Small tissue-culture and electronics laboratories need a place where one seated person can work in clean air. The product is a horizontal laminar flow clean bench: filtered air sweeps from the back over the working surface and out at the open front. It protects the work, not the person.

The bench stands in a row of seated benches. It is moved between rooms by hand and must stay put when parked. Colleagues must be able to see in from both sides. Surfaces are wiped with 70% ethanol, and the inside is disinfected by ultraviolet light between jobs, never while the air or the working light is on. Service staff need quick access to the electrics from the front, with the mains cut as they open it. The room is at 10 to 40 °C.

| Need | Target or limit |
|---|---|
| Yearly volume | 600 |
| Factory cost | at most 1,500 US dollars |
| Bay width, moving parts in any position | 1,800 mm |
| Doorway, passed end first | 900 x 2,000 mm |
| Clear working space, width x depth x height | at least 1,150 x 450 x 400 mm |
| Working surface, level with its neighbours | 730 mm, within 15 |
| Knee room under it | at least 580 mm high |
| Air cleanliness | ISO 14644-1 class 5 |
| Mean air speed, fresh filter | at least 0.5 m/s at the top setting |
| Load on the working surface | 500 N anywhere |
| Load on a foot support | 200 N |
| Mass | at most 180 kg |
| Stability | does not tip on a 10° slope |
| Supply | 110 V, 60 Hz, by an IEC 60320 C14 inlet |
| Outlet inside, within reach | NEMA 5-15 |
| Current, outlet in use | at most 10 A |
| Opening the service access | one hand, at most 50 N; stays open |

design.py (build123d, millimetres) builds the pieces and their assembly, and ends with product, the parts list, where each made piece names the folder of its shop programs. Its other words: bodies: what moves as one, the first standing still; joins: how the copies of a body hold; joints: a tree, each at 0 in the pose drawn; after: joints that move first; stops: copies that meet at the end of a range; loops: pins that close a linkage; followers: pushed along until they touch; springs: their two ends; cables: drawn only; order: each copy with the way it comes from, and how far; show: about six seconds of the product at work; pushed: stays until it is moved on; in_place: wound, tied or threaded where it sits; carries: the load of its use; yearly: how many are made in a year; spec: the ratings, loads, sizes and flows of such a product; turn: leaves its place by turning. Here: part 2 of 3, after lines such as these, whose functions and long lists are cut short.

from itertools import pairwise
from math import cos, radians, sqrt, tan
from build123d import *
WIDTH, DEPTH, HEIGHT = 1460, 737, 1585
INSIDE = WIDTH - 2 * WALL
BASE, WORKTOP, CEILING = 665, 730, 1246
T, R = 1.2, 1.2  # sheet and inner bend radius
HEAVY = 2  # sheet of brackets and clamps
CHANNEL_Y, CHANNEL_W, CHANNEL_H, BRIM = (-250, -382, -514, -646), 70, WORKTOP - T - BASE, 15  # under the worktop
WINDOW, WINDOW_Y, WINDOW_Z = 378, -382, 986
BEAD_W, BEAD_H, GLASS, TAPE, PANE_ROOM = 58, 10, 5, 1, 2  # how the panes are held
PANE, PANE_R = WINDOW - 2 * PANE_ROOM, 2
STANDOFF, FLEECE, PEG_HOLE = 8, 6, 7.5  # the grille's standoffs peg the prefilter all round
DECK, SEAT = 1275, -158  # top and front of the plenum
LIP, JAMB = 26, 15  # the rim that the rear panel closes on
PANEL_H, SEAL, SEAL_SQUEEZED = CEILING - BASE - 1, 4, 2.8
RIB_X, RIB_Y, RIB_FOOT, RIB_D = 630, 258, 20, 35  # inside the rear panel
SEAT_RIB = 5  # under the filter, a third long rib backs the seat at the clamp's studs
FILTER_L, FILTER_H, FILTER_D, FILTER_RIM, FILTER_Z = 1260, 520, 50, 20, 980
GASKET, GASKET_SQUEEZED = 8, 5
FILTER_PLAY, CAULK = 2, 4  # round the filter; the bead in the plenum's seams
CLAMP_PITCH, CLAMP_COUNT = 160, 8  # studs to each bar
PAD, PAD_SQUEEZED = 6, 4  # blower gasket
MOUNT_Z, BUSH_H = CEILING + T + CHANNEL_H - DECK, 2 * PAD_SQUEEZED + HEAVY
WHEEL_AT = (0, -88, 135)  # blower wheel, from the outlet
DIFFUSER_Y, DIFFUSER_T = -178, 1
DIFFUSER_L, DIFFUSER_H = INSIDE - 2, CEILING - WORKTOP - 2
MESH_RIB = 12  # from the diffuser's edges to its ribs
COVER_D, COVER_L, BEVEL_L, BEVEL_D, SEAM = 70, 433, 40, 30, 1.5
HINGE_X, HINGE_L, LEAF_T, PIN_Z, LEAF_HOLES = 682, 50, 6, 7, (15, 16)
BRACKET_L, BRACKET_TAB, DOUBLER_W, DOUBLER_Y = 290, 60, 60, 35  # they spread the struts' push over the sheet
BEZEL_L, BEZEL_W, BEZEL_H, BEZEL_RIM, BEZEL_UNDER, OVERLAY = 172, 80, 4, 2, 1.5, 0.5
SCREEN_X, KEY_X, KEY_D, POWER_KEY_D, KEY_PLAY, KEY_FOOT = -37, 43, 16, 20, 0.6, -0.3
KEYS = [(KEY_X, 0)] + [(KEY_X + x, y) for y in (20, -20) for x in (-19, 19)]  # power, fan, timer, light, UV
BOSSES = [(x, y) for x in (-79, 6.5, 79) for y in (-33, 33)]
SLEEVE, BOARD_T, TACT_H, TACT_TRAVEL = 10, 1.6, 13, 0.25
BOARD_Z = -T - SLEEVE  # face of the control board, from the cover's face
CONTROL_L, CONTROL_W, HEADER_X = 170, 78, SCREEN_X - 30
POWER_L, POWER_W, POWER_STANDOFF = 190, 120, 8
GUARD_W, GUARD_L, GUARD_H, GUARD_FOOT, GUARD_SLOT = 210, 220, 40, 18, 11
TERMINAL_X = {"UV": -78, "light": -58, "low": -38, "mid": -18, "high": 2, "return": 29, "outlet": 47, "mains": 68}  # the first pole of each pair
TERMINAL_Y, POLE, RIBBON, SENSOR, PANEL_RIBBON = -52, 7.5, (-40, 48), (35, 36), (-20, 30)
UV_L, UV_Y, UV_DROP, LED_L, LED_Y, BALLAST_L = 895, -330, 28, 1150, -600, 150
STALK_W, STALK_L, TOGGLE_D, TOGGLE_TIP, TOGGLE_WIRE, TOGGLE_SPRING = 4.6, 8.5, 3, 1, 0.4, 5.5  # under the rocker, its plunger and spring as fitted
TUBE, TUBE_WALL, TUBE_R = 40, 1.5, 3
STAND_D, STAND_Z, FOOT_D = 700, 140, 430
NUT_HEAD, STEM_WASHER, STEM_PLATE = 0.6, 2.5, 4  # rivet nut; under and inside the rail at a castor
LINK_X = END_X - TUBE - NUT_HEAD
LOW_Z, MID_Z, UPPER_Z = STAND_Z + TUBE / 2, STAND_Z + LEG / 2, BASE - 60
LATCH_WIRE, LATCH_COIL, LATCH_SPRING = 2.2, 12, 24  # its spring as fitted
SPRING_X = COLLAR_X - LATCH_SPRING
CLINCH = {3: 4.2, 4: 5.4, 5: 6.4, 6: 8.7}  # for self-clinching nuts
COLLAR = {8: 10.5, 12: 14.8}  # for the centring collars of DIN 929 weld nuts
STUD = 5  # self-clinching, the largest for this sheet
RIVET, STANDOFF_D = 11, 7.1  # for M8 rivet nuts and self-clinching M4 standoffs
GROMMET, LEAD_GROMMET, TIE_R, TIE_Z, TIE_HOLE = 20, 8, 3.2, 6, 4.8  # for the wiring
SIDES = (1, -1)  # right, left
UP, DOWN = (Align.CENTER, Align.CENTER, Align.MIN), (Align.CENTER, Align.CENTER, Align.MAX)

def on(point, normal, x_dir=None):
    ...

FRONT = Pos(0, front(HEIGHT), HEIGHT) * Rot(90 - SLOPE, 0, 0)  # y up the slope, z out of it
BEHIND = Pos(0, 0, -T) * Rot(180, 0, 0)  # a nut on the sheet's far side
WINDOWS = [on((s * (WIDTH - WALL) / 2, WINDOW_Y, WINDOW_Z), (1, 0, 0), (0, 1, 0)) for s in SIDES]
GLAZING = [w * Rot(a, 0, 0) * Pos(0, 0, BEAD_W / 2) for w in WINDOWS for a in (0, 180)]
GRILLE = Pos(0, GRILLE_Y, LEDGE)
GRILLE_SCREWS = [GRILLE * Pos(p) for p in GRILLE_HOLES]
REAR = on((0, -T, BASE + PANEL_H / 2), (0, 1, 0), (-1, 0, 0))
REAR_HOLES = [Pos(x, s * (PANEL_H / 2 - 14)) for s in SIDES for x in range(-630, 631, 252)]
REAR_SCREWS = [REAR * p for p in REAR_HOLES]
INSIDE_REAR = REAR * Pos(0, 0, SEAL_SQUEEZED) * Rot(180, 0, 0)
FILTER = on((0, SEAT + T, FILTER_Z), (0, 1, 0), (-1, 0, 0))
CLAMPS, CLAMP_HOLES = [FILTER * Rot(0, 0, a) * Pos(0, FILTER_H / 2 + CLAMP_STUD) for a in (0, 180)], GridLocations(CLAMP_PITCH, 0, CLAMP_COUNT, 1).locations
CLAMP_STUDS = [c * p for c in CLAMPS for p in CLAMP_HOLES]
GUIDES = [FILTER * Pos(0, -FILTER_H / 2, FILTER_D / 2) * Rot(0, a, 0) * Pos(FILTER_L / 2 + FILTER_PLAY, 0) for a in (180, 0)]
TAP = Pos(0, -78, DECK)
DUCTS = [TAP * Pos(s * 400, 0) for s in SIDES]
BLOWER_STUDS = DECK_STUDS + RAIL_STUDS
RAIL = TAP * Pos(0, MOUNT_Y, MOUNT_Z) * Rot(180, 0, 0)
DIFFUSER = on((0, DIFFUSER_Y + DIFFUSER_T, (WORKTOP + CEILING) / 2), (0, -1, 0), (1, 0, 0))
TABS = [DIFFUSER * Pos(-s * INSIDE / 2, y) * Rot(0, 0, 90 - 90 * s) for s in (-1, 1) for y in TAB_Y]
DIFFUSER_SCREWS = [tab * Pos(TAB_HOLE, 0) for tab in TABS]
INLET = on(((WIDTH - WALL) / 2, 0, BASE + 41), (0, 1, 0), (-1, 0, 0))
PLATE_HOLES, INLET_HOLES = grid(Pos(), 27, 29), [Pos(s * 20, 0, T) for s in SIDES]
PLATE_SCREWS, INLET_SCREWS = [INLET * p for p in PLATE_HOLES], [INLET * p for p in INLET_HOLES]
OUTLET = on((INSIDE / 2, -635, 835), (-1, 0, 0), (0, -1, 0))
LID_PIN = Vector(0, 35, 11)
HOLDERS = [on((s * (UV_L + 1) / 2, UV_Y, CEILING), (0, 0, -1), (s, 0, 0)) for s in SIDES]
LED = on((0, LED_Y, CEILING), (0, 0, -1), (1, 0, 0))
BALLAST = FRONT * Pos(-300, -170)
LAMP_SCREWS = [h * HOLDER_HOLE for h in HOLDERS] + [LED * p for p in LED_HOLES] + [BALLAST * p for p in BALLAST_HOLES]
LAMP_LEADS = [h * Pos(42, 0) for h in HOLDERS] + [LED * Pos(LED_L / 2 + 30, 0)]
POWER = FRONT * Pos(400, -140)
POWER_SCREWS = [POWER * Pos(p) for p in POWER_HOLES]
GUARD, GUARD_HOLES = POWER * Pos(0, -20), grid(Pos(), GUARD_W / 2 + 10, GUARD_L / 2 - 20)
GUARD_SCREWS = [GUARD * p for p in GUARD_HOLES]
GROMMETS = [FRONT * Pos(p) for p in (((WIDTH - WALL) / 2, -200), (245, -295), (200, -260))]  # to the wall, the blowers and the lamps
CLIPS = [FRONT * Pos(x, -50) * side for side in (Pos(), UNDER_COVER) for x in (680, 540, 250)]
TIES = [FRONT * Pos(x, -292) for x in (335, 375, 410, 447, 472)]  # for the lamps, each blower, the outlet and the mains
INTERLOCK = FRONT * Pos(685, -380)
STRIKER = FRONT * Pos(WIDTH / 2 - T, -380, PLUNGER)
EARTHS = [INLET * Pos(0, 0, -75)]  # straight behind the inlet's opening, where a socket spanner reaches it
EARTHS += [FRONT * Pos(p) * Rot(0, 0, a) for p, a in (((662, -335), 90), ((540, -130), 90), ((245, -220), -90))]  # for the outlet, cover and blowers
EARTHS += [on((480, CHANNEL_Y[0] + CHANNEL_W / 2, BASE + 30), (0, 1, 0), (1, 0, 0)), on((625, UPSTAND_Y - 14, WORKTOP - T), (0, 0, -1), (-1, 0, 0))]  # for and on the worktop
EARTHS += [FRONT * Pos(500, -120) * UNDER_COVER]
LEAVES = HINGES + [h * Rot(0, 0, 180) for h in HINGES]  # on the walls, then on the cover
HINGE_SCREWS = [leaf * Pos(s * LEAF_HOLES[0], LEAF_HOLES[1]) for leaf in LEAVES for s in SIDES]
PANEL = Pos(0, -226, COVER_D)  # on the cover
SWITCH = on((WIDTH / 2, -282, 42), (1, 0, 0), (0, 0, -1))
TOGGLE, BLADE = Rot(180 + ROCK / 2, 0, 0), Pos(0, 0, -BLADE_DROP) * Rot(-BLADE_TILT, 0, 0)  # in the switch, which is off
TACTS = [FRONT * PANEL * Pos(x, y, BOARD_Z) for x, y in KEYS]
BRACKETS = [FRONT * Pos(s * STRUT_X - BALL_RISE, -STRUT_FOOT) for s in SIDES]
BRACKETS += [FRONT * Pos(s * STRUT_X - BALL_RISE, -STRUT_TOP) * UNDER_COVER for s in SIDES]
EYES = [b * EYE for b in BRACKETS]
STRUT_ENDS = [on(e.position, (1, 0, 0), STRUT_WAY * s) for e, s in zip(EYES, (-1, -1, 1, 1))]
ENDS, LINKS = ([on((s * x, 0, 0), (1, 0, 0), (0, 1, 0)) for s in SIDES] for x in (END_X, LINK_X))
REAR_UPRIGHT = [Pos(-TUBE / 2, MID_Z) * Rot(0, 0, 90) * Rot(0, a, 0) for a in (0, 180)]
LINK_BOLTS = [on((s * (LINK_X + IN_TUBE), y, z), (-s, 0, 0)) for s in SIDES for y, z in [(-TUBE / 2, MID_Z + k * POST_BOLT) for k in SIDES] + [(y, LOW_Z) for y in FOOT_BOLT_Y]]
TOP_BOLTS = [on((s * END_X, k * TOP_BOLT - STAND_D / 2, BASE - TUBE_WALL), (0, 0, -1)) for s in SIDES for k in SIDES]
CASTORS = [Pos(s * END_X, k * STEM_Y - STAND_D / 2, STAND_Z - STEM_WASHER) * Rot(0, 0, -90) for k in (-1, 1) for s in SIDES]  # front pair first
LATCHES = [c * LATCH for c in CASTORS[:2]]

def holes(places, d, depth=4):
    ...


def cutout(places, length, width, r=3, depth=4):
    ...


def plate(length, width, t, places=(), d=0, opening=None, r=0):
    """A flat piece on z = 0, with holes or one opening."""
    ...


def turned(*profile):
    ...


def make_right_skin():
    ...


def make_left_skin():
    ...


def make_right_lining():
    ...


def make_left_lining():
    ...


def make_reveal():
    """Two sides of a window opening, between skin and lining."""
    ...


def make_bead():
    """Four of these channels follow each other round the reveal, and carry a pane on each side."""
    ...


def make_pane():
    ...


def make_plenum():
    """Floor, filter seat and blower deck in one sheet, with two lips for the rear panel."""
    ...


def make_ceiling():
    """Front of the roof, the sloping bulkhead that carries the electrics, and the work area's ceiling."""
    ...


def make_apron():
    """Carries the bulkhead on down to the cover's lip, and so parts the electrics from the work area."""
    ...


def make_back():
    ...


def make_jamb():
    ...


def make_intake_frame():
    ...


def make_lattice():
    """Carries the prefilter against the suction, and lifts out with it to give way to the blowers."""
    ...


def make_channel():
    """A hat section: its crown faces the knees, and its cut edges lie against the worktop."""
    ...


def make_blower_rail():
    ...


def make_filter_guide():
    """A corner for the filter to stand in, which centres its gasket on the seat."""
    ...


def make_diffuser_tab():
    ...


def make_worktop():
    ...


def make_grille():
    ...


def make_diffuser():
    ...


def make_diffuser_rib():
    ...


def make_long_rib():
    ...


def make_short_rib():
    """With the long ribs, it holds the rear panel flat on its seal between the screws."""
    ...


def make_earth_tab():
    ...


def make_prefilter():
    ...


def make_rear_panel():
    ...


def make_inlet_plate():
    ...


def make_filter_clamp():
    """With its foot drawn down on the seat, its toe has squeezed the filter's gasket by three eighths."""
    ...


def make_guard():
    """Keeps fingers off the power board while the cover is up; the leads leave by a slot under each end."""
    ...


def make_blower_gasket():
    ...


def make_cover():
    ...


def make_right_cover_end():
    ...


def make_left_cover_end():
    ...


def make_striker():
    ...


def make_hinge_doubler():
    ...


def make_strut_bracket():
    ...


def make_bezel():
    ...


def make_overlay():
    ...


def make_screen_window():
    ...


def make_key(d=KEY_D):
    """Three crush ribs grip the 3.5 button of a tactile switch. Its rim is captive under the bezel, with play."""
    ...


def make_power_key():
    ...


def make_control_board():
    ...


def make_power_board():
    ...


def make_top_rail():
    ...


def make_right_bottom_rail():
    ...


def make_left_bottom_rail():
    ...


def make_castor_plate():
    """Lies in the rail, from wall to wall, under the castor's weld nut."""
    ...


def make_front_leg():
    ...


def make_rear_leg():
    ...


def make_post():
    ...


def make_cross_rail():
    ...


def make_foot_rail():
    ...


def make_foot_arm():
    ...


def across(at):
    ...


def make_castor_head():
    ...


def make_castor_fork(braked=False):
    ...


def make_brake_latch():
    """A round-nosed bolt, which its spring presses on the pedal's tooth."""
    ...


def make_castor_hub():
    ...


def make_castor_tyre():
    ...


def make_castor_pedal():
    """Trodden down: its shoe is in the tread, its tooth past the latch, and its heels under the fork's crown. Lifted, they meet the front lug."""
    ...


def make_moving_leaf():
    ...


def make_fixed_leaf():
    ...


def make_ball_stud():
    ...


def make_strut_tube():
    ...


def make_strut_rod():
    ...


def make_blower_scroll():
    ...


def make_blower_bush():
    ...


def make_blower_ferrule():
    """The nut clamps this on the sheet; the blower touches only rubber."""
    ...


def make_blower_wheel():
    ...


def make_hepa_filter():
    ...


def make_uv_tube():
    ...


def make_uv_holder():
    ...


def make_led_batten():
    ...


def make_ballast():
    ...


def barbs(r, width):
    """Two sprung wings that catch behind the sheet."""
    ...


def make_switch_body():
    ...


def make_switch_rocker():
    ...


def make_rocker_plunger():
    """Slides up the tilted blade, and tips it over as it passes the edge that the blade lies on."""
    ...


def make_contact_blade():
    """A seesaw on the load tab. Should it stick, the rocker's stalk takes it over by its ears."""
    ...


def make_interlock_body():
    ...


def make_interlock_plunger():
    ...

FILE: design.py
def make_inlet():
    with BuildPart() as inlet:
        with BuildSketch():
            Polygon((15.5, -18), (25, -4), (25, 4), (15.5, 18), (-15.5, 18), (-25, 4), (-25, -4), (-15.5, -18), align=None)
        extrude(amount=3)
        Box(27, 31.5, 24, align=DOWN)
        with BuildSketch(Plane.XY.offset(3)):
            Polygon((-12.3, -3.3), (12.3, -3.3), (12.3, 8.3), (7.3, 13.3), (-7.3, 13.3), (-12.3, 8.3), align=None)
        extrude(amount=-16.5, mode=Mode.SUBTRACT)
        with Locations((-7, 3, -32), (7, 3, -32)):  # pins, and their tabs behind
            Box(2, 4, 30.5, align=UP)
        with Locations((0, 7, -32)):  # earth makes first
            Box(2, 4, 33.5, align=UP)
        with Locations((0, -10.2, 3)):
            Box(24, 8, 2)  # fuse drawer
        with Locations(*[(p.position.X, 0, 3) for p in INLET_HOLES]):
            CounterSinkHole(1.7, 3.35, counter_sink_angle=90)
    return inlet.part


def make_outlet_body():
    with BuildPart() as body:
        Box(86, 86, 7, align=UP)
        chamfer(body.edges().group_by(Axis.Z)[-1], 2)
        Box(45.7, 45.7, 28, align=DOWN)
        barbs(22.85, 12)
        for x, slot in ((-6.35, 8.5), (6.35, 7)):  # NEMA 5-15R: neutral, live
            with Locations((x, 0, 7)):
                Box(2, slot, 36, mode=Mode.SUBTRACT)
        holes([Pos(0, -11.9, 7)], 5.2, 22)
        with Locations(*[LID_PIN + (s * 36, 0, -1) for s in SIDES]):
            Box(3.6, 8, 8)
        with Locations(Pos(LID_PIN) * Rot(0, 90, 0)):
            Cylinder(1.5, 72)
    return body.part


def make_outlet_lid():
    with BuildPart() as lid:
        with Locations((0, LID_PIN.Y, 7)):
            Box(68, 72, 8, align=(Align.CENTER, Align.MAX, Align.MIN))
        fillet(lid.edges().group_by(Axis.Z)[-1].sort_by(Axis.Y)[:3], 3)
        cutout([Pos(0, -4, 7)], 62, 60, 3, 6)
        with Locations(Pos(LID_PIN) * Rot(0, 90, 0)):
            Cylinder(3.9, 68)
            Hole(1.6)
        with Locations((0, -39, 11)):
            Box(20, 6, 2)  # finger tab
    return lid.part


def make_display():
    with BuildPart() as display:
        with Locations((SCREEN_X, 0, BEZEL_UNDER - 0.3)):
            Box(70, 56, 4, align=DOWN)
        with Locations((HEADER_X, 0, BOARD_Z), (2 * SCREEN_X - HEADER_X, 0, BOARD_Z)):  # stacking headers, whose two bars set the display's height
            Box(2.5, 20.3, -BOARD_Z, align=UP)
    return display.part


def make_tact_body():
    with BuildPart() as body:
        Box(6, 6, 3.5, align=UP)
        with Locations((0, 2.25), (0, -2.25)):
            Box(9, 0.7, 0.3, align=UP)
        holes([Pos(0, 0, 3.5)], 3.7, 1.3)
    return body.part


def make_tact_button():
    return turned((0, 2.7), (1.75, 2.7), (1.75, TACT_H), (0, TACT_H))


def make_ring_terminal():
    with BuildPart() as ring:
        add(bush(12, 6.4, 0.8))
        with Locations((4, 0, 0)):
            Box(6, 3.4, 0.8, align=(Align.MIN, Align.CENTER, Align.MIN))
        with Locations(Pos(13, 0, 2) * Rot(0, 90, 0)):
            Cylinder(2.4, 10)
    return ring.part


def make_cap():
    return turned((0, 1.5), (14, 1.3), (15, 0), (12.45, 0), (12.45, -TUBE_WALL), (12.95, -TUBE_WALL - 0.3), (12, -9.5), (11.2, -9.5), (11.2, 0), (0, 0))


def make_grommet(hole=GROMMET, bore=15):
    r = hole / 2
    return turned((bore / 2, 2), (r + 2, 2), (r + 2, 0), (r, 0), (r, -T), (r + 1, -T), (r - 0.5, -T - 2), (bore / 2, -T - 2))


def make_glazing_joint():
    with BuildPart() as joint:
        add(plate(WINDOW, WINDOW, GLASS, r=R))
        add(make_pane(), mode=Mode.SUBTRACT)
    return joint.part


def make_plenum_caulk():
    """Seals the seam with a wall, along floor, filter seat and deck."""
    depth, height = -SEAT - 3 * T, DECK - BASE - 2 * T
    with BuildPart() as caulk:
        with BuildSketch(Plane.YZ):
            with Locations(((SEAT - T) / 2, (BASE + DECK) / 2)):
                RectangleRounded(depth, height, R)
                Rectangle(depth - 2 * CAULK, height - 2 * CAULK, mode=Mode.SUBTRACT)
            with Locations((0, BASE + PANEL_H / 2)):
                Rectangle(2 * JAMB, PANEL_H - 2 * LIP, mode=Mode.SUBTRACT)
        extrude(amount=CAULK / 2, both=True)
    return caulk.part


def make_cable_clip(size=20):
    with BuildPart() as clip:
        Box(size, size, 2.5, align=UP)
        with across((0, 0, TIE_Z)):
            Cylinder(TIE_R + 1.2, 4)
            Hole(TIE_R)
    return clip.part


def make_harness_tie():
    with BuildPart() as tie:
        add(make_cable_clip(12))
        Box(3, 2, 12, align=DOWN)
        barbs(2.1, 2)
    return tie.part


def make_edge_trim():
    with BuildPart() as trim:
        with Locations((0, 0, -1)):
            Box(GUARD_W - 10, T + 2, 7, align=UP)
        fillet(trim.edges().filter_by(Axis.X).group_by(Axis.Z)[0], 1.2)
        Box(GUARD_W, T - 0.2, 7, align=UP, mode=Mode.SUBTRACT)  # its jaws grip the sheet
    return trim.part


def make_hose_barb():
    with BuildPart() as barb:
        add(turned((0, -4), (2.5, -4), (2.5, 0), (1.6, 0), (1.6, 8), (2, 8), (1.4, 12), (0, 12)))
        add(nut(2, 8, 3))
        Hole(1)
    return barb.part


# Fasteners


def bush(d, bore, h):
    return turned((bore / 2, 0), (d / 2, 0), (d / 2, h), (bore / 2, h))


def nut(d, flats, h):
    with BuildPart() as part:
        with BuildSketch():
            RegularPolygon(flats / 2, 6, major_radius=False)
            Circle(d / 2, mode=Mode.SUBTRACT)
        extrude(amount=h)
    return part.part


def weld_nut(d, flats, h, collar):
    with BuildPart() as part:
        add(nut(d, flats, h))
        add(Pos(0, 0, -collar) * bush(COLLAR[d] - 0.1, d, collar))
    return part.part


def pan_screw(d, length, head, h):
    with BuildPart() as screw:
        add(turned((0, -length), (d / 2, -length), (d / 2, 0), (head / 2, 0), (head / 2, h), (0, h)))
        fillet(screw.edges().sort_by(Axis.Z)[-1], h / 2)
        with Locations(Pos(0, 0, h), Pos(0, 0, h) * Rot(0, 0, 90)):
            Box(d, d / 5, h, mode=Mode.SUBTRACT)
    return screw.part


def socket_screw(d, length, head, h, key):
    """A cap head of height h, or a countersunk one where h is 0."""
    with BuildPart() as screw:
        add(turned((0, -length), (d / 2, -length), *([(d / 2, 0), (head / 2, 0)] if h else [(d / 2, (d - head) / 2)]), (head / 2, h), (0, h)))
        with BuildSketch(Plane.XY.offset(h)):
            RegularPolygon(key / 2, 6, major_radius=False)
        extrude(amount=-0.4 * d, mode=Mode.SUBTRACT)
    return screw.part


def clinch_nut(d, body, h):
    return turned((d / 2, -0.9), (CLINCH[d] / 2, -0.9), (CLINCH[d] / 2, 0), (body / 2, 0), (body / 2, h), (d / 2, h))


def rivet_nut(d, head, h, length, thread):
    r, end = RIVET / 2, h - length
    return turned((d / 2, end), (r, end), (r, 0), (head / 2, 0), (head / 2, h), (d / 2 + 0.5, h), (d / 2 + 0.5, end + thread), (d / 2, end + thread))


def lifted(places, z, part):
    return [p * Pos(0, 0, z) * part for p in places]


def behind(places, part):
    return [p * BEHIND * part for p in places]


if __name__ == "__main__":
    m4_screw, m4_nut, m5_nut, lock_nut = pan_screw(4, 6, 8, 3.1), clinch_nut(4, 7.9, 2), clinch_nut(5, 8.7, 2), nut(STUD, 8, 6)
    stud, reveal, bead, panel = turned((0, 0), (STUD / 2, 0), (STUD / 2, 20), (0, 20)), make_reveal(), make_bead(), FRONT * PANEL
    assembly = Compound(children=[
        make_right_skin(),  # Right skin-1
        make_left_skin(),  # Left skin-1
        make_right_lining(),  # Right lining-1
        make_left_lining(),  # Left lining-1
        *[w * Rot(0, 0, a) * reveal for w in WINDOWS for a in (0, 180)],  # Reveal
        *[w * Rot(0, 0, a) * bead for w in WINDOWS for a in range(0, 360, 90)],  # Bead
        *lifted(GLAZING, 0, plate(PANE, PANE, TAPE, opening=(PANE - 12, PANE - 12))),  # Glazing tape
        *lifted(GLAZING, TAPE, make_pane()),  # Pane
        *lifted(GLAZING, TAPE, make_glazing_joint()),  # Glazing joint
        make_plenum(),  # Plenum-1
        *lifted(GUIDES, 0, make_filter_guide()),  # Filter guide
        *lifted([Pos(s * (INSIDE - CAULK) / 2, 0) for s in SIDES], 0, make_plenum_caulk()),  # Plenum caulk
        make_ceiling(),  # Ceiling-1
        make_apron(),  # Apron-1
        RAIL * make_blower_rail(),  # Blower rail-1
        make_back(),  # Back-1
        *lifted([REAR * Rot(0, 0, a) * Pos(INSIDE / 2, 0) for a in (180, 0)], 0, make_jamb()),  # Jamb
        GRILLE * make_intake_frame(),  # Intake frame-1
        *lifted([Pos(0, y) for y in CHANNEL_Y], BASE, make_channel()),  # Channel
        *lifted(TABS, 0, make_diffuser_tab()),  # Diffuser tab
        make_worktop(),  # Worktop-1
        *lifted(GRILLE_SCREWS, -T, bush(STANDOFF_D, 4, STANDOFF)),  # Grille standoff
        GRILLE * make_lattice(),  # Lattice-1
        GRILLE * Pos(0, 0, STANDOFF - T - FLEECE) * make_prefilter(),  # Prefilter-1
        GRILLE * Pos(0, 0, STANDOFF - T) * Rot(0, 0, 90) * make_grille(),  # Grille-1
        *lifted(GRILLE_SCREWS, STANDOFF, m4_screw),  # Grille screw
        *lifted(BLOWER_STUDS + CLAMP_STUDS, -T, stud),  # Stud
        *lifted(DUCTS, (PAD_SQUEEZED - PAD) / 2, make_blower_gasket()),  # Blower gasket
        *lifted(BLOWER_STUDS, 0, make_blower_bush()),  # Blower bush
        *lifted(BLOWER_STUDS, 0, make_blower_ferrule()),  # Blower ferrule
        *lifted(DUCTS, PAD_SQUEEZED, make_blower_scroll()),  # Blower scroll
        *lifted([d * Pos(0, 0, PAD_SQUEEZED) * Pos(WHEEL_AT) * Rot(0, -90, 0) for d in DUCTS], 0, make_blower_wheel()),  # Blower wheel
        *lifted(BLOWER_STUDS, BUSH_H + 1, lock_nut),  # Blower nut
        TAP * BEHIND * m5_nut,  # Tap nut-1
        TAP * make_hose_barb(),  # Pressure tap-1
        FILTER * Pos(0, 0, (GASKET_SQUEEZED - GASKET) / 3) * plate(FILTER_L, FILTER_H, GASKET, opening=(FILTER_L - 30, FILTER_H - 30)),  # Filter gasket-1
        FILTER * Pos(0, 0, GASKET_SQUEEZED) * make_hepa_filter(),  # HEPA filter-1
        *lifted(CLAMPS, 0, make_filter_clamp()),  # Filter clamp
        *lifted(CLAMP_STUDS, HEAVY, lock_nut),  # Clamp nut
        *lifted(REAR_SCREWS, -T, bush(STANDOFF_D, 4, SEAL_SQUEEZED + T)),  # Rear standoff
        REAR * Pos(0, 0, SEAL_SQUEEZED - SEAL) * plate(INSIDE - 2, PANEL_H, SEAL, REAR_HOLES, 7.5, opening=(INSIDE - 2 * JAMB, PANEL_H - 2 * LIP)),  # Rear seal-1
        REAR * Pos(0, 0, SEAL_SQUEEZED) * make_rear_panel(),  # Rear panel-1
        *lifted([INSIDE_REAR * Rot(0, 0, a) * Pos(0, -RIB_Y) for a in (0, 180)] + [Pos(0, SEAT, FILTER_Z - FILTER_H / 2 - SEAT_RIB) * Rot(180, 0, 0)], 0, make_long_rib()),  # Long rib
        *lifted([INSIDE_REAR * Rot(0, 0, a) * Pos(0, -RIB_X) for a in (90, 270)], 0, make_short_rib()),  # Short rib
        *lifted(REAR_SCREWS, SEAL_SQUEEZED + T, m4_screw),  # Rear screw
        *behind(DIFFUSER_SCREWS, m4_nut),  # Diffuser nut
        DIFFUSER * make_diffuser(),  # Diffuser-1
        *lifted([DIFFUSER * Rot(180, 0, a) * Pos(0, DIFFUSER_H / 2 - MESH_RIB) for a in (0, 180)], 0, make_diffuser_rib()),  # Diffuser rib
        *lifted(DIFFUSER_SCREWS, DIFFUSER_T, m4_screw),  # Diffuser screw
        *behind(PLATE_SCREWS, m4_nut),  # Plate nut
        INLET * make_inlet_plate(),  # Inlet plate-1
        *lifted(PLATE_SCREWS, T, m4_screw),  # Plate screw
        *behind(INLET_SCREWS, clinch_nut(3, 6.3, 1.5)),  # Inlet nut
        INLET * Pos(0, 0, T) * make_inlet(),  # Mains inlet-1
        *lifted(INLET_SCREWS, 3, socket_screw(3, 6, 6.7, 0, 2)),  # Inlet screw
        OUTLET * make_outlet_body(),  # Outlet-1
        OUTLET * make_outlet_lid(),  # Outlet lid-1
        *behind(LAMP_SCREWS, m4_nut),  # Lamp nut
        *lifted(HOLDERS, 0, make_uv_holder()),  # UV holder
        Pos(0, UV_Y, CEILING - UV_DROP) * Rot(0, 90, 0) * make_uv_tube(),  # UV lamp-1
        LED * make_led_batten(),  # LED lamp-1
        BALLAST * make_ballast(),  # Ballast-1
        *lifted(LAMP_SCREWS, HEAVY, m4_screw),  # Lamp screw
        *lifted(POWER_SCREWS, -T, bush(CLINCH[3], 3, POWER_STANDOFF)),  # Board standoff
        POWER * Pos(0, 0, POWER_STANDOFF - T) * make_power_board(),  # Power board-1
        *lifted(POWER_SCREWS, POWER_STANDOFF - T + BOARD_T, pan_screw(3, 6, 5.6, 2.4)),  # Board screw
        *behind(GUARD_SCREWS, m4_nut),  # Guard nut
        GUARD * make_guard(),  # Guard-1
        *lifted([GUARD * Pos(0, s * (GUARD_L + T) / 2) for s in SIDES], GUARD_SLOT, make_edge_trim()),  # Edge trim
        *lifted(GUARD_SCREWS, T, m4_screw),  # Guard screw
        INTERLOCK * make_interlock_body(),  # Interlock switch-1
        INTERLOCK * make_interlock_plunger(),  # Interlock plunger-1
        *lifted(GROMMETS, 0, make_grommet()),  # Grommet
        *lifted(LAMP_LEADS, 0, make_grommet(LEAD_GROMMET, 5)),  # Lead grommet
        *lifted(CLIPS, 0, make_cable_clip()),  # Cable clip
        *lifted(TIES, 0, make_harness_tie()),  # Harness tie
        Pos(EARTHS[0].position.X, EARTHS[0].position.Y - T, BASE + T) * make_earth_tab(),  # Earth tab-1
        *lifted(EARTHS, 0, turned((0, 0), (6.5, 0), (6.5, 2), (3, 2), (3, 14), (0, 14))),  # Earth stud
        *lifted(EARTHS, 2, make_ring_terminal()),  # Earth terminal
        *lifted(EARTHS, 2.8, nut(6, 10, 7)),  # Earth nut
        FRONT * make_cover(),  # Cover-1
        FRONT * make_right_cover_end(),  # Right cover end-1
        FRONT * make_left_cover_end(),  # Left cover end-1
        STRIKER * make_striker(),  # Striker-1
        *lifted([FRONT * Pos(s * (WIDTH / 2 - 11), 30 - COVER_L) for s in SIDES], SEAM, turned((0, 0), (4, 0), (3.35, -SEAM), (0, -SEAM))),  # Bumper
        *lifted([leaf * Pos(0, DOUBLER_Y) for leaf in LEAVES[2:]], -T - HEAVY, make_hinge_doubler()),  # Hinge doubler
        *behind(HINGE_SCREWS[:4] + [p * Pos(0, 0, -HEAVY) for p in HINGE_SCREWS[4:]], m5_nut),  # Hinge nut
        *lifted(LEAVES[:2], 0, make_fixed_leaf()),  # Fixed leaf
        *lifted(LEAVES[2:], 0, make_moving_leaf()),  # Moving leaf
        *lifted(HINGE_SCREWS, LEAF_T, socket_screw(5, 12, 11.2, 0, 3)),  # Hinge screw
        *lifted(BRACKETS, 0, make_strut_bracket()),  # Strut bracket
        *behind([e * Pos(0, 0, T - HEAVY) for e in EYES], clinch_nut(6, 11, 4)),  # Strut nut
        *lifted(STRUT_ENDS, 0, make_ball_stud()),  # Ball stud
        *lifted(STRUT_ENDS[:2], 0, make_strut_rod()),  # Strut rod
        *lifted(STRUT_ENDS[2:], 0, make_strut_tube()),  # Strut tube
        FRONT * SWITCH * make_switch_body(),  # Main switch-1

        FRONT * SWITCH * make_switch_rocker(),  # Rocker-1
        FRONT * SWITCH * TOGGLE * bush(TOGGLE_D, TOGGLE_D - 2 * TOGGLE_WIRE, TOGGLE_SPRING),  # Rocker spring-1
        FRONT * SWITCH * TOGGLE * make_rocker_plunger(),  # Rocker plunger-1
        FRONT * SWITCH * BLADE * make_contact_blade(),  # Contact blade-1
        panel * make_bezel(),  # Bezel-1
        panel * Pos(0, 0, BEZEL_H - OVERLAY) * make_overlay(),  # Overlay-1
        panel * Pos(SCREEN_X, 0, BEZEL_H - OVERLAY) * make_screen_window(),  # Screen window-1
        panel * Pos(-300, 0) * plate(120, 40, OVERLAY, r=3),  # Ramp plate-1
        panel * Pos(KEYS[0]) * make_power_key(),  # Power key-1
        *lifted([panel * Pos(p) for p in KEYS[1:]], 0, make_key()),  # Key
        *lifted(TACTS, 0, make_tact_body()),  # Tact switch
        *lifted(TACTS, 0, make_tact_button()),  # Tact button
        panel * make_display(),  # Display-1
        panel * Pos(0, 0, BOARD_Z - BOARD_T) * make_control_board(),  # Control board-1
        *lifted([panel * Pos(p) for p in BOSSES], BOARD_Z, bush(12, 6.4, SLEEVE)),  # Sleeve
        *lifted([panel * Pos(p) * Rot(180, 0, 0) for p in BOSSES], BOARD_T - BOARD_Z, pan_screw(2.9, 9.5, 5.5, 2.4)),  # Bezel screw
        *lifted([e * Pos(-STAND_D / 2, BASE - TUBE / 2) * Rot(0, 0, 180) for e in ENDS], 0, make_top_rail()),  # Top rail
        ENDS[0] * Pos(-STAND_D / 2, LOW_Z) * make_right_bottom_rail(),  # Right bottom rail-1
        ENDS[1] * Pos(-STAND_D / 2, LOW_Z) * make_left_bottom_rail(),  # Left bottom rail-1
        *lifted([e * Pos(TUBE / 2 - STAND_D, MID_Z) * Rot(0, 0, -90) for e in ENDS], 0, make_front_leg()),  # Front leg
        *lifted([e * u for e, u in zip(ENDS, REAR_UPRIGHT)], 0, make_rear_leg()),  # Rear leg
        *lifted([e * u for e, u in zip(LINKS, REAR_UPRIGHT)], 0, make_post()),  # Post
        *lifted([Pos(0, -TUBE / 2, z) for z in (LOW_Z, UPPER_Z)], 0, make_cross_rail()),  # Cross rail
        Pos(0, TUBE / 2 - FOOT_D, LOW_Z) * make_foot_rail(),  # Foot rail-1
        *lifted([on((s * LINK_X, -(FOOT_D + TUBE) / 2, LOW_Z), (0, 0, s), (0, 1, 0)) for s in SIDES], 0, make_foot_arm()),  # Foot arm
        *lifted(LINK_BOLTS, -TUBE_WALL - NUT_HEAD, rivet_nut(8, 12, NUT_HEAD, 17, 8)),  # Rivet nut
        *behind([p * Pos(0, 0, -TUBE_WALL) for p in TOP_BOLTS], weld_nut(8, 14, 6.5, 0.9)),  # Weld nut
        *lifted(LINK_BOLTS + TOP_BOLTS, 0, bush(16, 8.4, 1.6)),  # Washer
        *lifted(LINK_BOLTS + TOP_BOLTS, 1.6, socket_screw(8, 20, 13, 8, 6)),  # Stand bolt
        *lifted(LINK_BOLTS + TOP_BOLTS, TUBE - TUBE_WALL, make_cap()),  # Cap
        *lifted(CASTORS, STEM_WASHER + TUBE_WALL, make_castor_plate()),  # Castor plate
        *lifted(CASTORS, STEM_WASHER + TUBE_WALL + STEM_PLATE, weld_nut(12, 19, 10, 1.4)),  # Stem nut
        *lifted(CASTORS, 0, bush(24, 13, STEM_WASHER)),  # Stem washer
        *lifted(CASTORS, 0, make_castor_head()),  # Castor head
        *lifted(CASTORS[:2], 0, make_castor_fork(braked=True)),  # Braked fork
        *lifted(CASTORS[2:], 0, make_castor_fork()),  # Castor fork
        *lifted(CASTORS, 0, make_castor_hub()),  # Castor hub
        *lifted(CASTORS, 0, make_castor_tyre()),  # Castor tyre
        *lifted(CASTORS[:2], 0, make_castor_pedal()),  # Brake pedal
        *lifted(LATCHES, 0, make_brake_latch()),  # Brake latch
        *lifted(LATCHES, SPRING_X, bush(LATCH_COIL, LATCH_COIL - 2 * LATCH_WIRE, LATCH_SPRING)),  # Brake spring
    ])


def each(name, count, first=1):
    return [f"{name}-{i}" for i in range(first, first + count)]


def made(material, finish, *names):
    return {n: {"folder": n.lower().replace(" ", "_"), "material": material, "finish": finish} for n in names}


def bought(what, *names):
    return {n: {"bought": what} for n in names}


def unit(what, material, finish, grams, thread=None, **more):
    """thread: male, d, pitch, from z, to z."""
    if thread:
        more["threads"] = [{"male": thread[0], "d": thread[1], "pitch": thread[2], "from": [0, 0, thread[3]], "to": [0, 0, thread[4]]}]
    return {"bought": what, "material": material, "finish": finish, "grams": grams, **more}


def spot(place, *point):
    return tuple((place * Pos(*point)).position)


def way(place, *direction):
    return tuple(Vector(spot(place, *direction)) - place.position)


def joined(kind, to, *copies):
    return [[to, c, kind] for c in copies]


def put(copies, direction, travel=30):
    return {"put": [copies] if isinstance(copies, str) else copies, "from": direction, "travel": travel}


def led(copies, *path):
    return {"put": copies, "path": path}


def hinge(name, parent, place, at, axis, **more):
    return {"name": name, "type": "hinge", "on": parent, "moves": name, "at": spot(place, *at), "axis": way(place, *axis), **more}


def cable(d, colour, frame, clip=0, angle=0, cover=()):
    """Through points on the cabinet; if it goes on to the cover, between a pair of clips in a loop of 185, of which the open cover takes up 130."""
    points = [("frame", p) for p in frame]
    if cover:
        tied = Pos(0, 0, TIE_Z) * Rot(0, angle, 0) * Pos(TIE_R - d / 2, 0)
        loop = [(0, -20, 0), (0, 0, 0), (-12, 20, 3), (-65, 28, 14)]
        points += [("frame", spot(CLIPS[clip] * Pos(x, y, z) * tied)) for x, y, z in loop]
        points += [("cover", spot(CLIPS[clip + 3] * Pos(x, -y, z) * tied)) for x, y, z in loop[::-1]] + [("cover", p) for p in cover]
    p = [Vector(q) for _, q in points]
    return {"d": d, "finish": colour, "through": [[body, q, tuple((b - a).normalized())] for (body, q), a, b in zip(points, p[:1] + p, p[1:] + p[-1:])]}


def bay(*points):
    return [spot(FRONT, *p) for p in points]


def terminal(name, pole, tie, i):
    """From a pole of the board, out under the guard, and through a tie as wire i of its bundle."""
    tied = Pos(0, 0, TIE_Z) * Rot(0, 90 * i, 0) * Pos(1.7, 0)
    board = [spot(POWER, TERMINAL_X[name] + pole * POLE, TERMINAL_Y - dy, z) for dy, z in ((0, POWER_STANDOFF + 1), (12, POWER_STANDOFF + 6), (40, TIE_Z))]
    return board + [spot(TIES[tie] * Pos(0, y) * tied) for y in (25, 0, -15)]


def from_board(at):
    """From the low-voltage half, out under the guard's upper end."""
    return [spot(POWER, *at, POWER_STANDOFF + z) for z in (1, 18)] + [spot(POWER, at[0], y, z) for y, z in ((66, 20), (78, 6), (90, 5), (102, 5))]


def to_wall(i):
    """Below the strut's bracket."""
    return bay((545, -322, 5 + 3 * i), (615, -322, 5 + 3 * i), (645, -285, 8 + 3 * i))


def through(grommet, i, count):
    """Wire i of a ring of them, from the bay through a grommet."""
    place = GROMMETS[grommet] * Rot(0, 0, 360 * i / count)
    return [spot(place, 5, 0, z) for z in (18, 6, -15)]


def riser(i):
    """From an upper tab of the interlock switch, inside the wall, to the bay."""
    return [spot(INTERLOCK, 7 * i - 3.5, y, z) for y, z in ((10, -35), (30, -60), (150, -45))] + through(0, i, 5)[::-1]


def to_outlet(i):
    return through(0, i + 2, 5) + [(704 + 4 * i, -610, 1200), (704 + 4 * i, -635, 880), spot(OUTLET, 12 - 12 * i, 12, -27)]


def to_blower(k, i):
    return through(1, 5 * k + i, 10) + [(300 * SIDES[k] + 3 * i, -480, 1330)] + [spot(DUCTS[k], 10 * i - 20, y, 142) for y in (-260, -224)]


def to_lamp(k, i, y=0):
    return through(2, i, 5) + [spot(LAMP_LEADS[k], x, y, z) for x, z in ((0, -25), (0, -6), (0, 5), (-12, 12), (-31, 12))]


def to_earth(i):
    return [spot(EARTHS[i], x, 0, 4) for x in (35, 17)]


def to_switch(y):
    return bay((685, -200, 50 + y)) + [spot(FRONT * SWITCH, 0, y, z) for z in (-40, -21)]


def wall_steps(side, i):
    x = [-SIDES[i], 0, 0]
    return [
        put(f"{side} skin-1", x), put(each("Hinge nut", 2, 2 * i + 1), [0, 0, -1], 10), put(each("Weld nut", 2, 2 * i + 1), [0, 0, 1], 10),
        *[put(each("Plate nut", 4), FORE, 10), put("Earth stud-2", OUT), put("@earth tab", LEFT, 60)] * (i == 0),
        *[put(c, x, 100) for c in each("Reveal", 2, 2 * i + 1) + [f"{side} lining-1"] + each("Bead", 4, 4 * i + 1)],
    ]


def end_frame(side, i):
    return [f"{side} bottom rail-1", f"Rear leg-{i + 1}", f"Top rail-{i + 1}", f"Front leg-{i + 1}"]


def castor(i):
    return [f"Castor head-{i}", f"Castor hub-{i}", f"Castor tyre-{i}"] + ([f"Braked fork-{i}", f"Brake pedal-{i}", f"Brake latch-{i}", f"Brake spring-{i}"] if i < 3 else [f"Castor fork-{i - 2}"])


def bolt_steps(first, *path):
    return [led(each(name, 4, first), *path) for name in ("Washer", "Stand bolt", "Cap")]


def act(name, joint, start, end, grip, at, by, *curve):
    return {"act": name, "joint": joint, "from": start, "to": end, "grip": grip, "at": at, "hold": "Right skin-1", "by": by, "curve": curve, "source": "worked"}


PAINT, ZINC, BLACK = "#e6e7e8 paint", "zinc steel", "black plastic"
LIVE, NEUTRAL, EARTH = "black plastic", "white plastic", "green plastic"
CASTOR = f"swivel castor 100 x 30 PU on aluminium hub, stem M12 x 25, 180 kg; where braked, pedal 60 N, with compression spring {LATCH_WIRE} x {LATCH_COIL}, free length 29, 7 active coils, 36 N/mm"
BLOWER = "double-inlet centrifugal blower 110 V 180 W, 3 speeds, 730 m3/h at 250 Pa, with run capacitor, thermal cut-out, feet and isolating bushes"
HEPA = "HEPA filter H14 1260 x 520 x 50, aluminium frame, with neoprene foam gasket"
STRUT = "gas spring 6/15, stroke 100, length 265, 150 N, ball sockets, flanged M6 studs"
HINGE = "die-cast butt hinge 50 x 50 x 6, chromed zinc"
ROCKER = f"lit round rocker switch, hole 20, 125 V lamp, 15 A 125 V, 30 N mm, with compression spring {TOGGLE_WIRE} x {TOGGLE_D}, free length 8, 7 active coils, 2.1 N/mm"
SOCKET = "snap-in socket outlet NEMA 5-15R, 125 V 10 A, with sprung splash lid"
DOOR_SWITCH = "snap-in door interlock switch, plunger, two poles normally open, 15 A 125 V, 4 N"
TACT = "tactile switch 6 x 6 x 13, surface mount, 2.5 N"
RIGHT, LEFT, BACK, FORE, ABOVE, BELOW = [1, 0, 0], [-1, 0, 0], [0, 1, 0], [0, -1, 0], [0, 0, 1], [0, 0, -1]
OUT, IN = way(FRONT, 0, 0, 1), way(FRONT, 0, 0, -1)
FRAMES, LININGS = [end_frame("Right", 0), end_frame("Left", 1)], ["Right lining-1", "Left lining-1"]
KEY_CAPS, KEY_NAMES = ["Power key-1"] + each("Key", 4), ["power key", "fan key", "timer key", "light key", "UV key"]
STRUTS, BALANCE = [[f"Strut tube-{i}", f"Strut rod-{i}"] for i in (1, 2)] + ["gas pressure"], 16  # past this angle the struts outweigh the cover
STALK, CLICK = FRONT * SWITCH * TOGGLE, ["Rocker plunger-1", "Contact blade-1"]
CORNERS = ["front right", "front left", "rear right", "rear left"]

product = {
    "name": "Horizontal laminar flow clean bench",
    "yearly": 600,
    "pieces": {
        **made("steel DC01", PAINT, "Right skin", "Left skin", "Right lining", "Left lining", "Reveal", "Bead", "Plenum", "Ceiling", "Back", "Jamb", "Intake frame", "Channel", "Diffuser tab"),
        **made("steel DC01", PAINT, "Apron", "Blower rail", "Filter guide", "Earth tab", "Striker"),
        **made("steel DC01", PAINT, "Grille", "Diffuser", "Rear panel", "Cover", "Right cover end", "Left cover end", "Strut bracket", "Hinge doubler", "Diffuser rib", "Long rib", "Short rib"),  # grille and diffuser are levelled after punching
        **made("mild steel S235", PAINT, "Top rail", "Right bottom rail", "Left bottom rail", "Front leg", "Rear leg", "Post", "Cross rail", "Foot rail", "Foot arm", "Castor plate"),
        **made("stainless steel 304", "stainless steel", "Worktop", "Inlet plate"),
        **made("galvanised steel DX51D", ZINC, "Filter clamp", "Guard", "Lattice"),  # the lattice is levelled after punching
        **made("soda-lime glass", "clear", "Pane"),
        **made("felt", "light grey felt", "Prefilter"),
        **made("foam", "black foam", "Blower gasket"),
        **made("ABS V0", BLACK, "Bezel"),
        **made("ABS V0", "#a8adb3 plastic", "Key"),
        **made("ABS V0", "#e03a22 plastic", "Power key"),
        **made("PC", "#a48b90 plastic", "Overlay"),
        **made("PC", "clear", "Screen window"),
        **made("FR4", "green", "Control board", "Power board"),
        **bought("ISO7045 M4x6", "Grille screw", "Rear screw", "Diffuser screw", "Plate screw", "Lamp screw", "Guard screw"),
        **bought("CLINCH M4", "Diffuser nut", "Plate nut", "Lamp nut", "Guard nut"),
        **bought("CLINCH M5", "Hinge nut", "Tap nut"),
        **bought("ISO7040 M5", "Blower nut", "Clamp nut"),
        **{name: {"bought": what} for name, what in [
            ("Grille standoff", "STANDOFF M4x8"), ("Rear standoff", "STANDOFF M4x4"), ("Board standoff", "STANDOFF M3x8"), ("Stud", "STUD M5x20"), ("Inlet nut", "CLINCH M3"), ("Strut nut", "CLINCH M6"),
            ("Board screw", "ISO7045 M3x6"), ("Bezel screw", "TAPPING 2.9x9.5"), ("Earth nut", "ISO7040 M6"),
            ("Washer", "ISO7089 M8"), ("Stem washer", "ISO7089 M12"), ("Stand bolt", "ISO4762 M8x20"), ("Bumper", "FOOT 8x1.5")]},
        "Inlet screw": {"bought": "ISO10642 M3x6", "finish": ZINC},
        "Hinge screw": {"bought": "ISO10642 M5x12", "finish": ZINC},
        "Rivet nut": unit("blind rivet nut M8, reduced head, sheet 0.5-3, steel", ZINC, ZINC, 5, (False, 8, 1.25, -8.4, -16.4)),
        "Stem nut": unit("hexagon weld nut M12, DIN 929", "mild steel S235", "steel", 14, (False, 12, 1.75, 0, 10)),
        "Weld nut": unit("hexagon weld nut M8, DIN 929", "mild steel S235", "steel", 6, (False, 8, 1.25, 0, 6.5)),
        "Earth stud": unit("earthing weld stud M6 x 12, flange 13, stainless A2", "stainless steel 304", "stainless steel", 5, (True, 6, 1, 2, 14)),
        "Earth terminal": unit("insulated ring lug for an M6 stud, 2.5 mm2", "copper, tinned", "tin", 1),
        "Cap": unit("hole plug 25 mm, flat head 30, panel 0.8 to 3.2", "pa66", BLACK, 2),
        "Grommet": unit("rubber grommet for a 20 mm hole, 20 x 15, 1.2 mm panel", "rubber", "black rubber", 2, flexible=True),
        "Lead grommet": unit("rubber grommet for an 8 mm hole, 8 x 5, 1.2 mm panel", "rubber", "black rubber", 0.4, flexible=True),
        "Glazing joint": unit("neutral-cure silicone sealant, from the cartridge", "silicone", "white plastic", 15),
        "Plenum caulk": unit("silicone duct sealant, from the cartridge", "silicone", "white plastic", 18),
        "Harness tie": unit("push-mount cable tie for a 4.8 hole, panel to 1.6", "pa66", "white plastic", 1),
        "Edge trim": unit("push-on edge trim for 1 to 1.5 sheet, from the roll", "PVC", BLACK, 4, flexible=True),
        "Cable clip": unit("self-adhesive cable tie mount 20 x 20, with its tie", "pa66", "white plastic", 2),
        "Sleeve": unit("round spacer M6 x 10, bore 6.4, outside 12, nylon", "PA6", "white plastic", 1),
        "Pressure tap": unit("hose barb M5 for 3 mm hose", "brass", "brass", 3, (True, 5, 0.8, 0, -4)),
        "Glazing tape": unit("double-sided glazing tape 6 x 1, from the roll", "foam", "white foam", 5),  # four butted strips
        "Rear seal": unit("self-adhesive EPDM foam tape, soft, 4 thick, from the roll", "foam", "black foam", 45),  # four butted strips
        "HEPA filter": unit(HEPA, "aluminium, glass-fibre paper", "white", 4500),
        "Filter gasket": unit(HEPA, "foam", "black foam", 50),
        "Blower scroll": unit(BLOWER, "galvanised steel DX51D", ZINC, 3500),
        "Blower wheel": unit(BLOWER, "galvanised steel DX51D", ZINC, 2000),
        "Blower bush": unit(BLOWER, "rubber CR, 70 Shore A", "black rubber", 2, flexible=True),
        "Blower ferrule": unit(BLOWER, ZINC, ZINC, 2.5),
        "UV lamp": unit("germicidal UV-C lamp G30T8, 30 W, 254 nm, G13", "glass", "#b8d4ff plastic", 135),
        "UV holder": unit("lamp holder G13, screw fixing, 600 V 660 W", "PBT-GF30 V0", "white plastic", 12),
        "Ballast": unit("electronic ballast 120 V for one 30 W T8 lamp", "PC V0", "white plastic", 160),
        "LED lamp": unit("LED batten lamp T5, 120 V 14 W, 1400 lm", "PC V0", "white plastic", 180),
        "Mains inlet": unit("IEC appliance inlet C14, 10 A, with fuse, screwed, 4.8 mm tabs", "pa6", BLACK, 18),
        "Main switch": unit(ROCKER, "pa6", BLACK, 5),
        "Rocker": unit(ROCKER, "pc", "red plastic", 2),
        "Rocker spring": unit(ROCKER, "spring steel", "steel", 0.07),
        "Rocker plunger": unit(ROCKER, "pom", "white plastic", 0.05),
        "Contact blade": unit(ROCKER, "brass C260", "silver", 0.25),
        "Interlock switch": unit(DOOR_SWITCH, "pa66", BLACK, 14),
        "Interlock plunger": unit(DOOR_SWITCH, "pom", "white plastic", 2),
        "Outlet": unit(SOCKET, "PC V0", "white plastic", 70),
        "Outlet lid": unit(SOCKET, "PC V0", "white plastic", 12),
        "Display": unit("colour TFT display module 2.8 inch, SPI, 5 V 0.5 W, on stacking headers 8.4 high", "glass", "#1c3560 plastic", 35),
        "Ramp plate": unit("self-adhesive sign 120 x 40 x 0.5, printed on its back: LEVEL FLOORS ONLY - DO NOT PARK ON A RAMP", "PC", "#f0c419 plastic", 3),
        "Tact switch": unit(TACT, "pa6", BLACK, 0.3),
        "Tact button": unit(TACT, "pom", BLACK, 0.1),
        "Fixed leaf": unit(HINGE, "zinc", "chrome", 53),
        "Moving leaf": unit(HINGE, "zinc", "chrome", 45),
        "Strut tube": unit(STRUT, "mild steel S235", "black paint", 70),
        "Strut rod": unit(STRUT, "steel C35", "chrome", 36),
        "Ball stud": unit(STRUT, ZINC, ZINC, 6, (True, 6, 1, 0, -10)),
        "Castor head": unit(CASTOR, ZINC, "chrome", 110, (True, 12, 1.75, 0, 25)),
        "Castor fork": unit(CASTOR, ZINC, "chrome", 215),
        "Braked fork": unit(CASTOR, ZINC, "chrome", 265),
        "Brake pedal": unit(CASTOR, ZINC, "chrome", 50),
        "Brake latch": unit(CASTOR, "hardened steel", ZINC, 12),
        "Brake spring": unit(CASTOR, "spring steel", ZINC, 8),
        "Castor hub": unit(CASTOR, "aluminium", "silver", 350),
        "Castor tyre": unit(CASTOR, "rubber PU, 85 Shore A", "#a02024 plastic", 80),
    },
    "bodies": {
        "frame": [],
        "cover": ["Cover-1", "Right cover end-1", "Left cover end-1", "Striker-1", "Main switch-1", "Bezel-1", "Overlay-1", "Screen window-1", "Ramp plate-1", "Display-1", "Control board-1", "Earth stud-7", "Earth terminal-7", "Earth nut-7"]
        + [c for name in ("Strut bracket", "Strut nut", "Ball stud") for c in each(name, 2, 3)]
        + each("Moving leaf", 2) + each("Hinge doubler", 2) + each("Hinge nut", 4, 5) + each("Hinge screw", 4, 5) + each("Bumper", 2) + each("Tact switch", 5) + each("Sleeve", 6) + each("Bezel screw", 6) + each("Cable clip", 3, 4),
        "rocker": ["Rocker-1", "Rocker spring-1"],
        "rocker plunger": ["Rocker plunger-1"],
        "contact blade": ["Contact blade-1"],
        "interlock": ["Interlock plunger-1"],
        "outlet lid": ["Outlet lid-1"],
        **{name: [cap, button] for name, cap, button in zip(KEY_NAMES, KEY_CAPS, each("Tact button", 5))},
        **{f"{body} {i}": [f"{copy}-{i}"] for body, copy in (("blower", "Blower wheel"), ("strut", "Strut tube"), ("rod", "Strut rod"), ("brake", "Brake pedal"), ("latch", "Brake latch")) for i in (1, 2)},
        **{f"{c} swivel": [f"Braked fork-{i}", f"Brake spring-{i}"] if i < 3 else [f"Castor fork-{i - 2}"] for i, c in enumerate(CORNERS, 1)},
        **{f"{c} wheel": [f"Castor tyre-{i}", f"Castor hub-{i}"] for i, c in enumerate(CORNERS, 1)},
    },
    "joins": [
        # Stand bolts, hinge screws, ball studs and castor stems go in with thread locker
        # TIG stitch welds, ground flush where they show
        *[j for i, side in enumerate(("Right", "Left")) for j in [
            *joined("weld", f"{side} skin-1", LININGS[i], "Apron-1", *each("Reveal", 2, 2 * i + 1), *each("Weld nut", 2, 2 * i + 1)),
            *joined("weld", LININGS[i], *each("Reveal", 2, 2 * i + 1), "Plenum-1", "Ceiling-1", "Blower rail-1", "Back-1", "Intake frame-1", f"Jamb-{i + 1}", *each("Channel", 4), *each("Diffuser tab", 2, 2 * i + 1)),
            *joined("glue", f"Plenum caulk-{i + 1}", "Plenum-1", LININGS[i]),
            *joined("weld", f"Reveal-{2 * i + 1}", *each("Bead", 2, 4 * i + 2)),
            *joined("weld", f"Reveal-{2 * i + 2}", f"Bead-{4 * i + 1}", f"Bead-{4 * i + 4}"),
            *joined("press", f"{side} skin-1", *each("Hinge nut", 2, 2 * i + 1)),
            *[[tape, bead, "glue"] for tape in each("Glazing tape", 2, 2 * i + 1) for bead in each("Bead", 4, 4 * i + 1)],
            *joined("weld", "Cover-1", f"{side} cover end-1", f"Strut bracket-{i + 3}"),
            *joined("weld", f"Hinge doubler-{i + 1}", "Cover-1", f"{side} cover end-1"),
            *joined("press", f"Hinge doubler-{i + 1}", *each("Hinge nut", 2, 2 * i + 5)),
            *[[joint, reveal, "glue"] for joint in each("Glazing joint", 2, 2 * i + 1) for reveal in each("Reveal", 2, 2 * i + 1)],
            [f"Bumper-{i + 1}", f"{side} cover end-1", "glue"],
            # stand: MIG welds
            *[[a, b, "weld"] for a, b in pairwise(FRAMES[i] + FRAMES[i][:1])],
            *joined("weld", f"Post-{i + 1}", *each("Cross rail", 2)),
            [f"Foot arm-{i + 1}", "Foot rail-1", "weld"],
            *joined("crimp", FRAMES[i][1], *each("Rivet nut", 2, 4 * i + 1)),
            *joined("crimp", FRAMES[i][0], *each("Rivet nut", 2, 4 * i + 3)),
            *[j for k in (i + 1, i + 3) for j in joined("weld", f"Castor plate-{k}", FRAMES[i][0], f"Stem nut-{k}")],
            *[j for part, first in (("Post", 4 * i + 1), ("Foot arm", 4 * i + 3), ("Top rail", 2 * i + 9)) for j in joined("snap", f"{part}-{i + 1}", *each("Cap", 2, first))],
        ]],
        *joined("weld", "Plenum-1", "Ceiling-1", "Back-1", *each("Filter guide", 2)),
        ["Plenum-1", "Long rib-3", "weld"],  # along both edges, with a stitch at each stud
        *joined("weld", "Intake frame-1", "Ceiling-1", "Back-1"),
        *joined("weld", "Ceiling-1", "Apron-1", "Blower rail-1", *each("Strut bracket", 2)),
        ["Earth tab-1", "Right skin-1", "weld"], ["Striker-1", "Right cover end-1", "weld"],
        *joined("weld", "Rear panel-1", *each("Long rib", 2), *each("Short rib", 2)),
        *joined("weld", "Diffuser-1", *each("Diffuser rib", 2)),
        *[[a, b, "weld"] for a, b in zip(["Earth tab-1", "Right skin-1"] + ["Ceiling-1"] * 2 + ["Channel-1", "Worktop-1", "Cover-1"], each("Earth stud", 7))],  # stud welds, masked for coating
        *joined("press", "Plenum-1", "Tap nut-1", *each("Stud", 8), *each("Stud", 2 * CLAMP_COUNT, 13), *each("Rear standoff", 12)),
        *joined("press", "Blower rail-1", *each("Stud", 4, 9)),
        *joined("press", "Ceiling-1", *each("Lamp nut", 6), *each("Guard nut", 4), *each("Board standoff", 6)),
        *joined("press", "Intake frame-1", *each("Grille standoff", 16)),
        *joined("press", "Right skin-1", *each("Plate nut", 4)),
        *joined("press", "Inlet plate-1", *each("Inlet nut", 2)),
        *[[a, b, "press"] for a, b in [*zip(each("Diffuser nut", 4), each("Diffuser tab", 4)), *zip(each("Strut nut", 4), each("Strut bracket", 4)), *zip(KEY_CAPS, each("Tact button", 5))]],
        *[[a, b, "glue"] for a, b in [*zip(each("Pane", 4) * 2, each("Glazing tape", 4) + each("Glazing joint", 4)), ("Overlay-1", "Bezel-1"), ("Screen window-1", "Bezel-1"), ("Rear seal-1", "Rear panel-1"), ("Ramp plate-1", "Cover-1")]],
        *joined("glue", "Worktop-1", *each("Channel", 4)),  # a bead of silicone also closes its ends and back
        *[[a, b, "glue"] for a, b in zip(each("Cable clip", 6), ["Right skin-1"] + ["Ceiling-1"] * 2 + ["Cover-1"] * 3)],
        *joined("solder", "Control board-1", "Display-1", *each("Tact switch", 5)),
        *joined("snap", "UV lamp-1", *each("UV holder", 2)),  # by a quarter turn into sprung notches
        *[[a, b, "snap"] for a, b in [("Main switch-1", "Right cover end-1"), ("Outlet-1", LININGS[0]), ("Grommet-1", "Right skin-1"), ("Interlock switch-1", "Right skin-1")]],
        *joined("snap", "Ceiling-1", *each("Grommet", 2, 2), *each("Lead grommet", 3), *each("Harness tie", 5)),
        *joined("clamp", "Guard-1", *each("Edge trim", 2)),
    ],
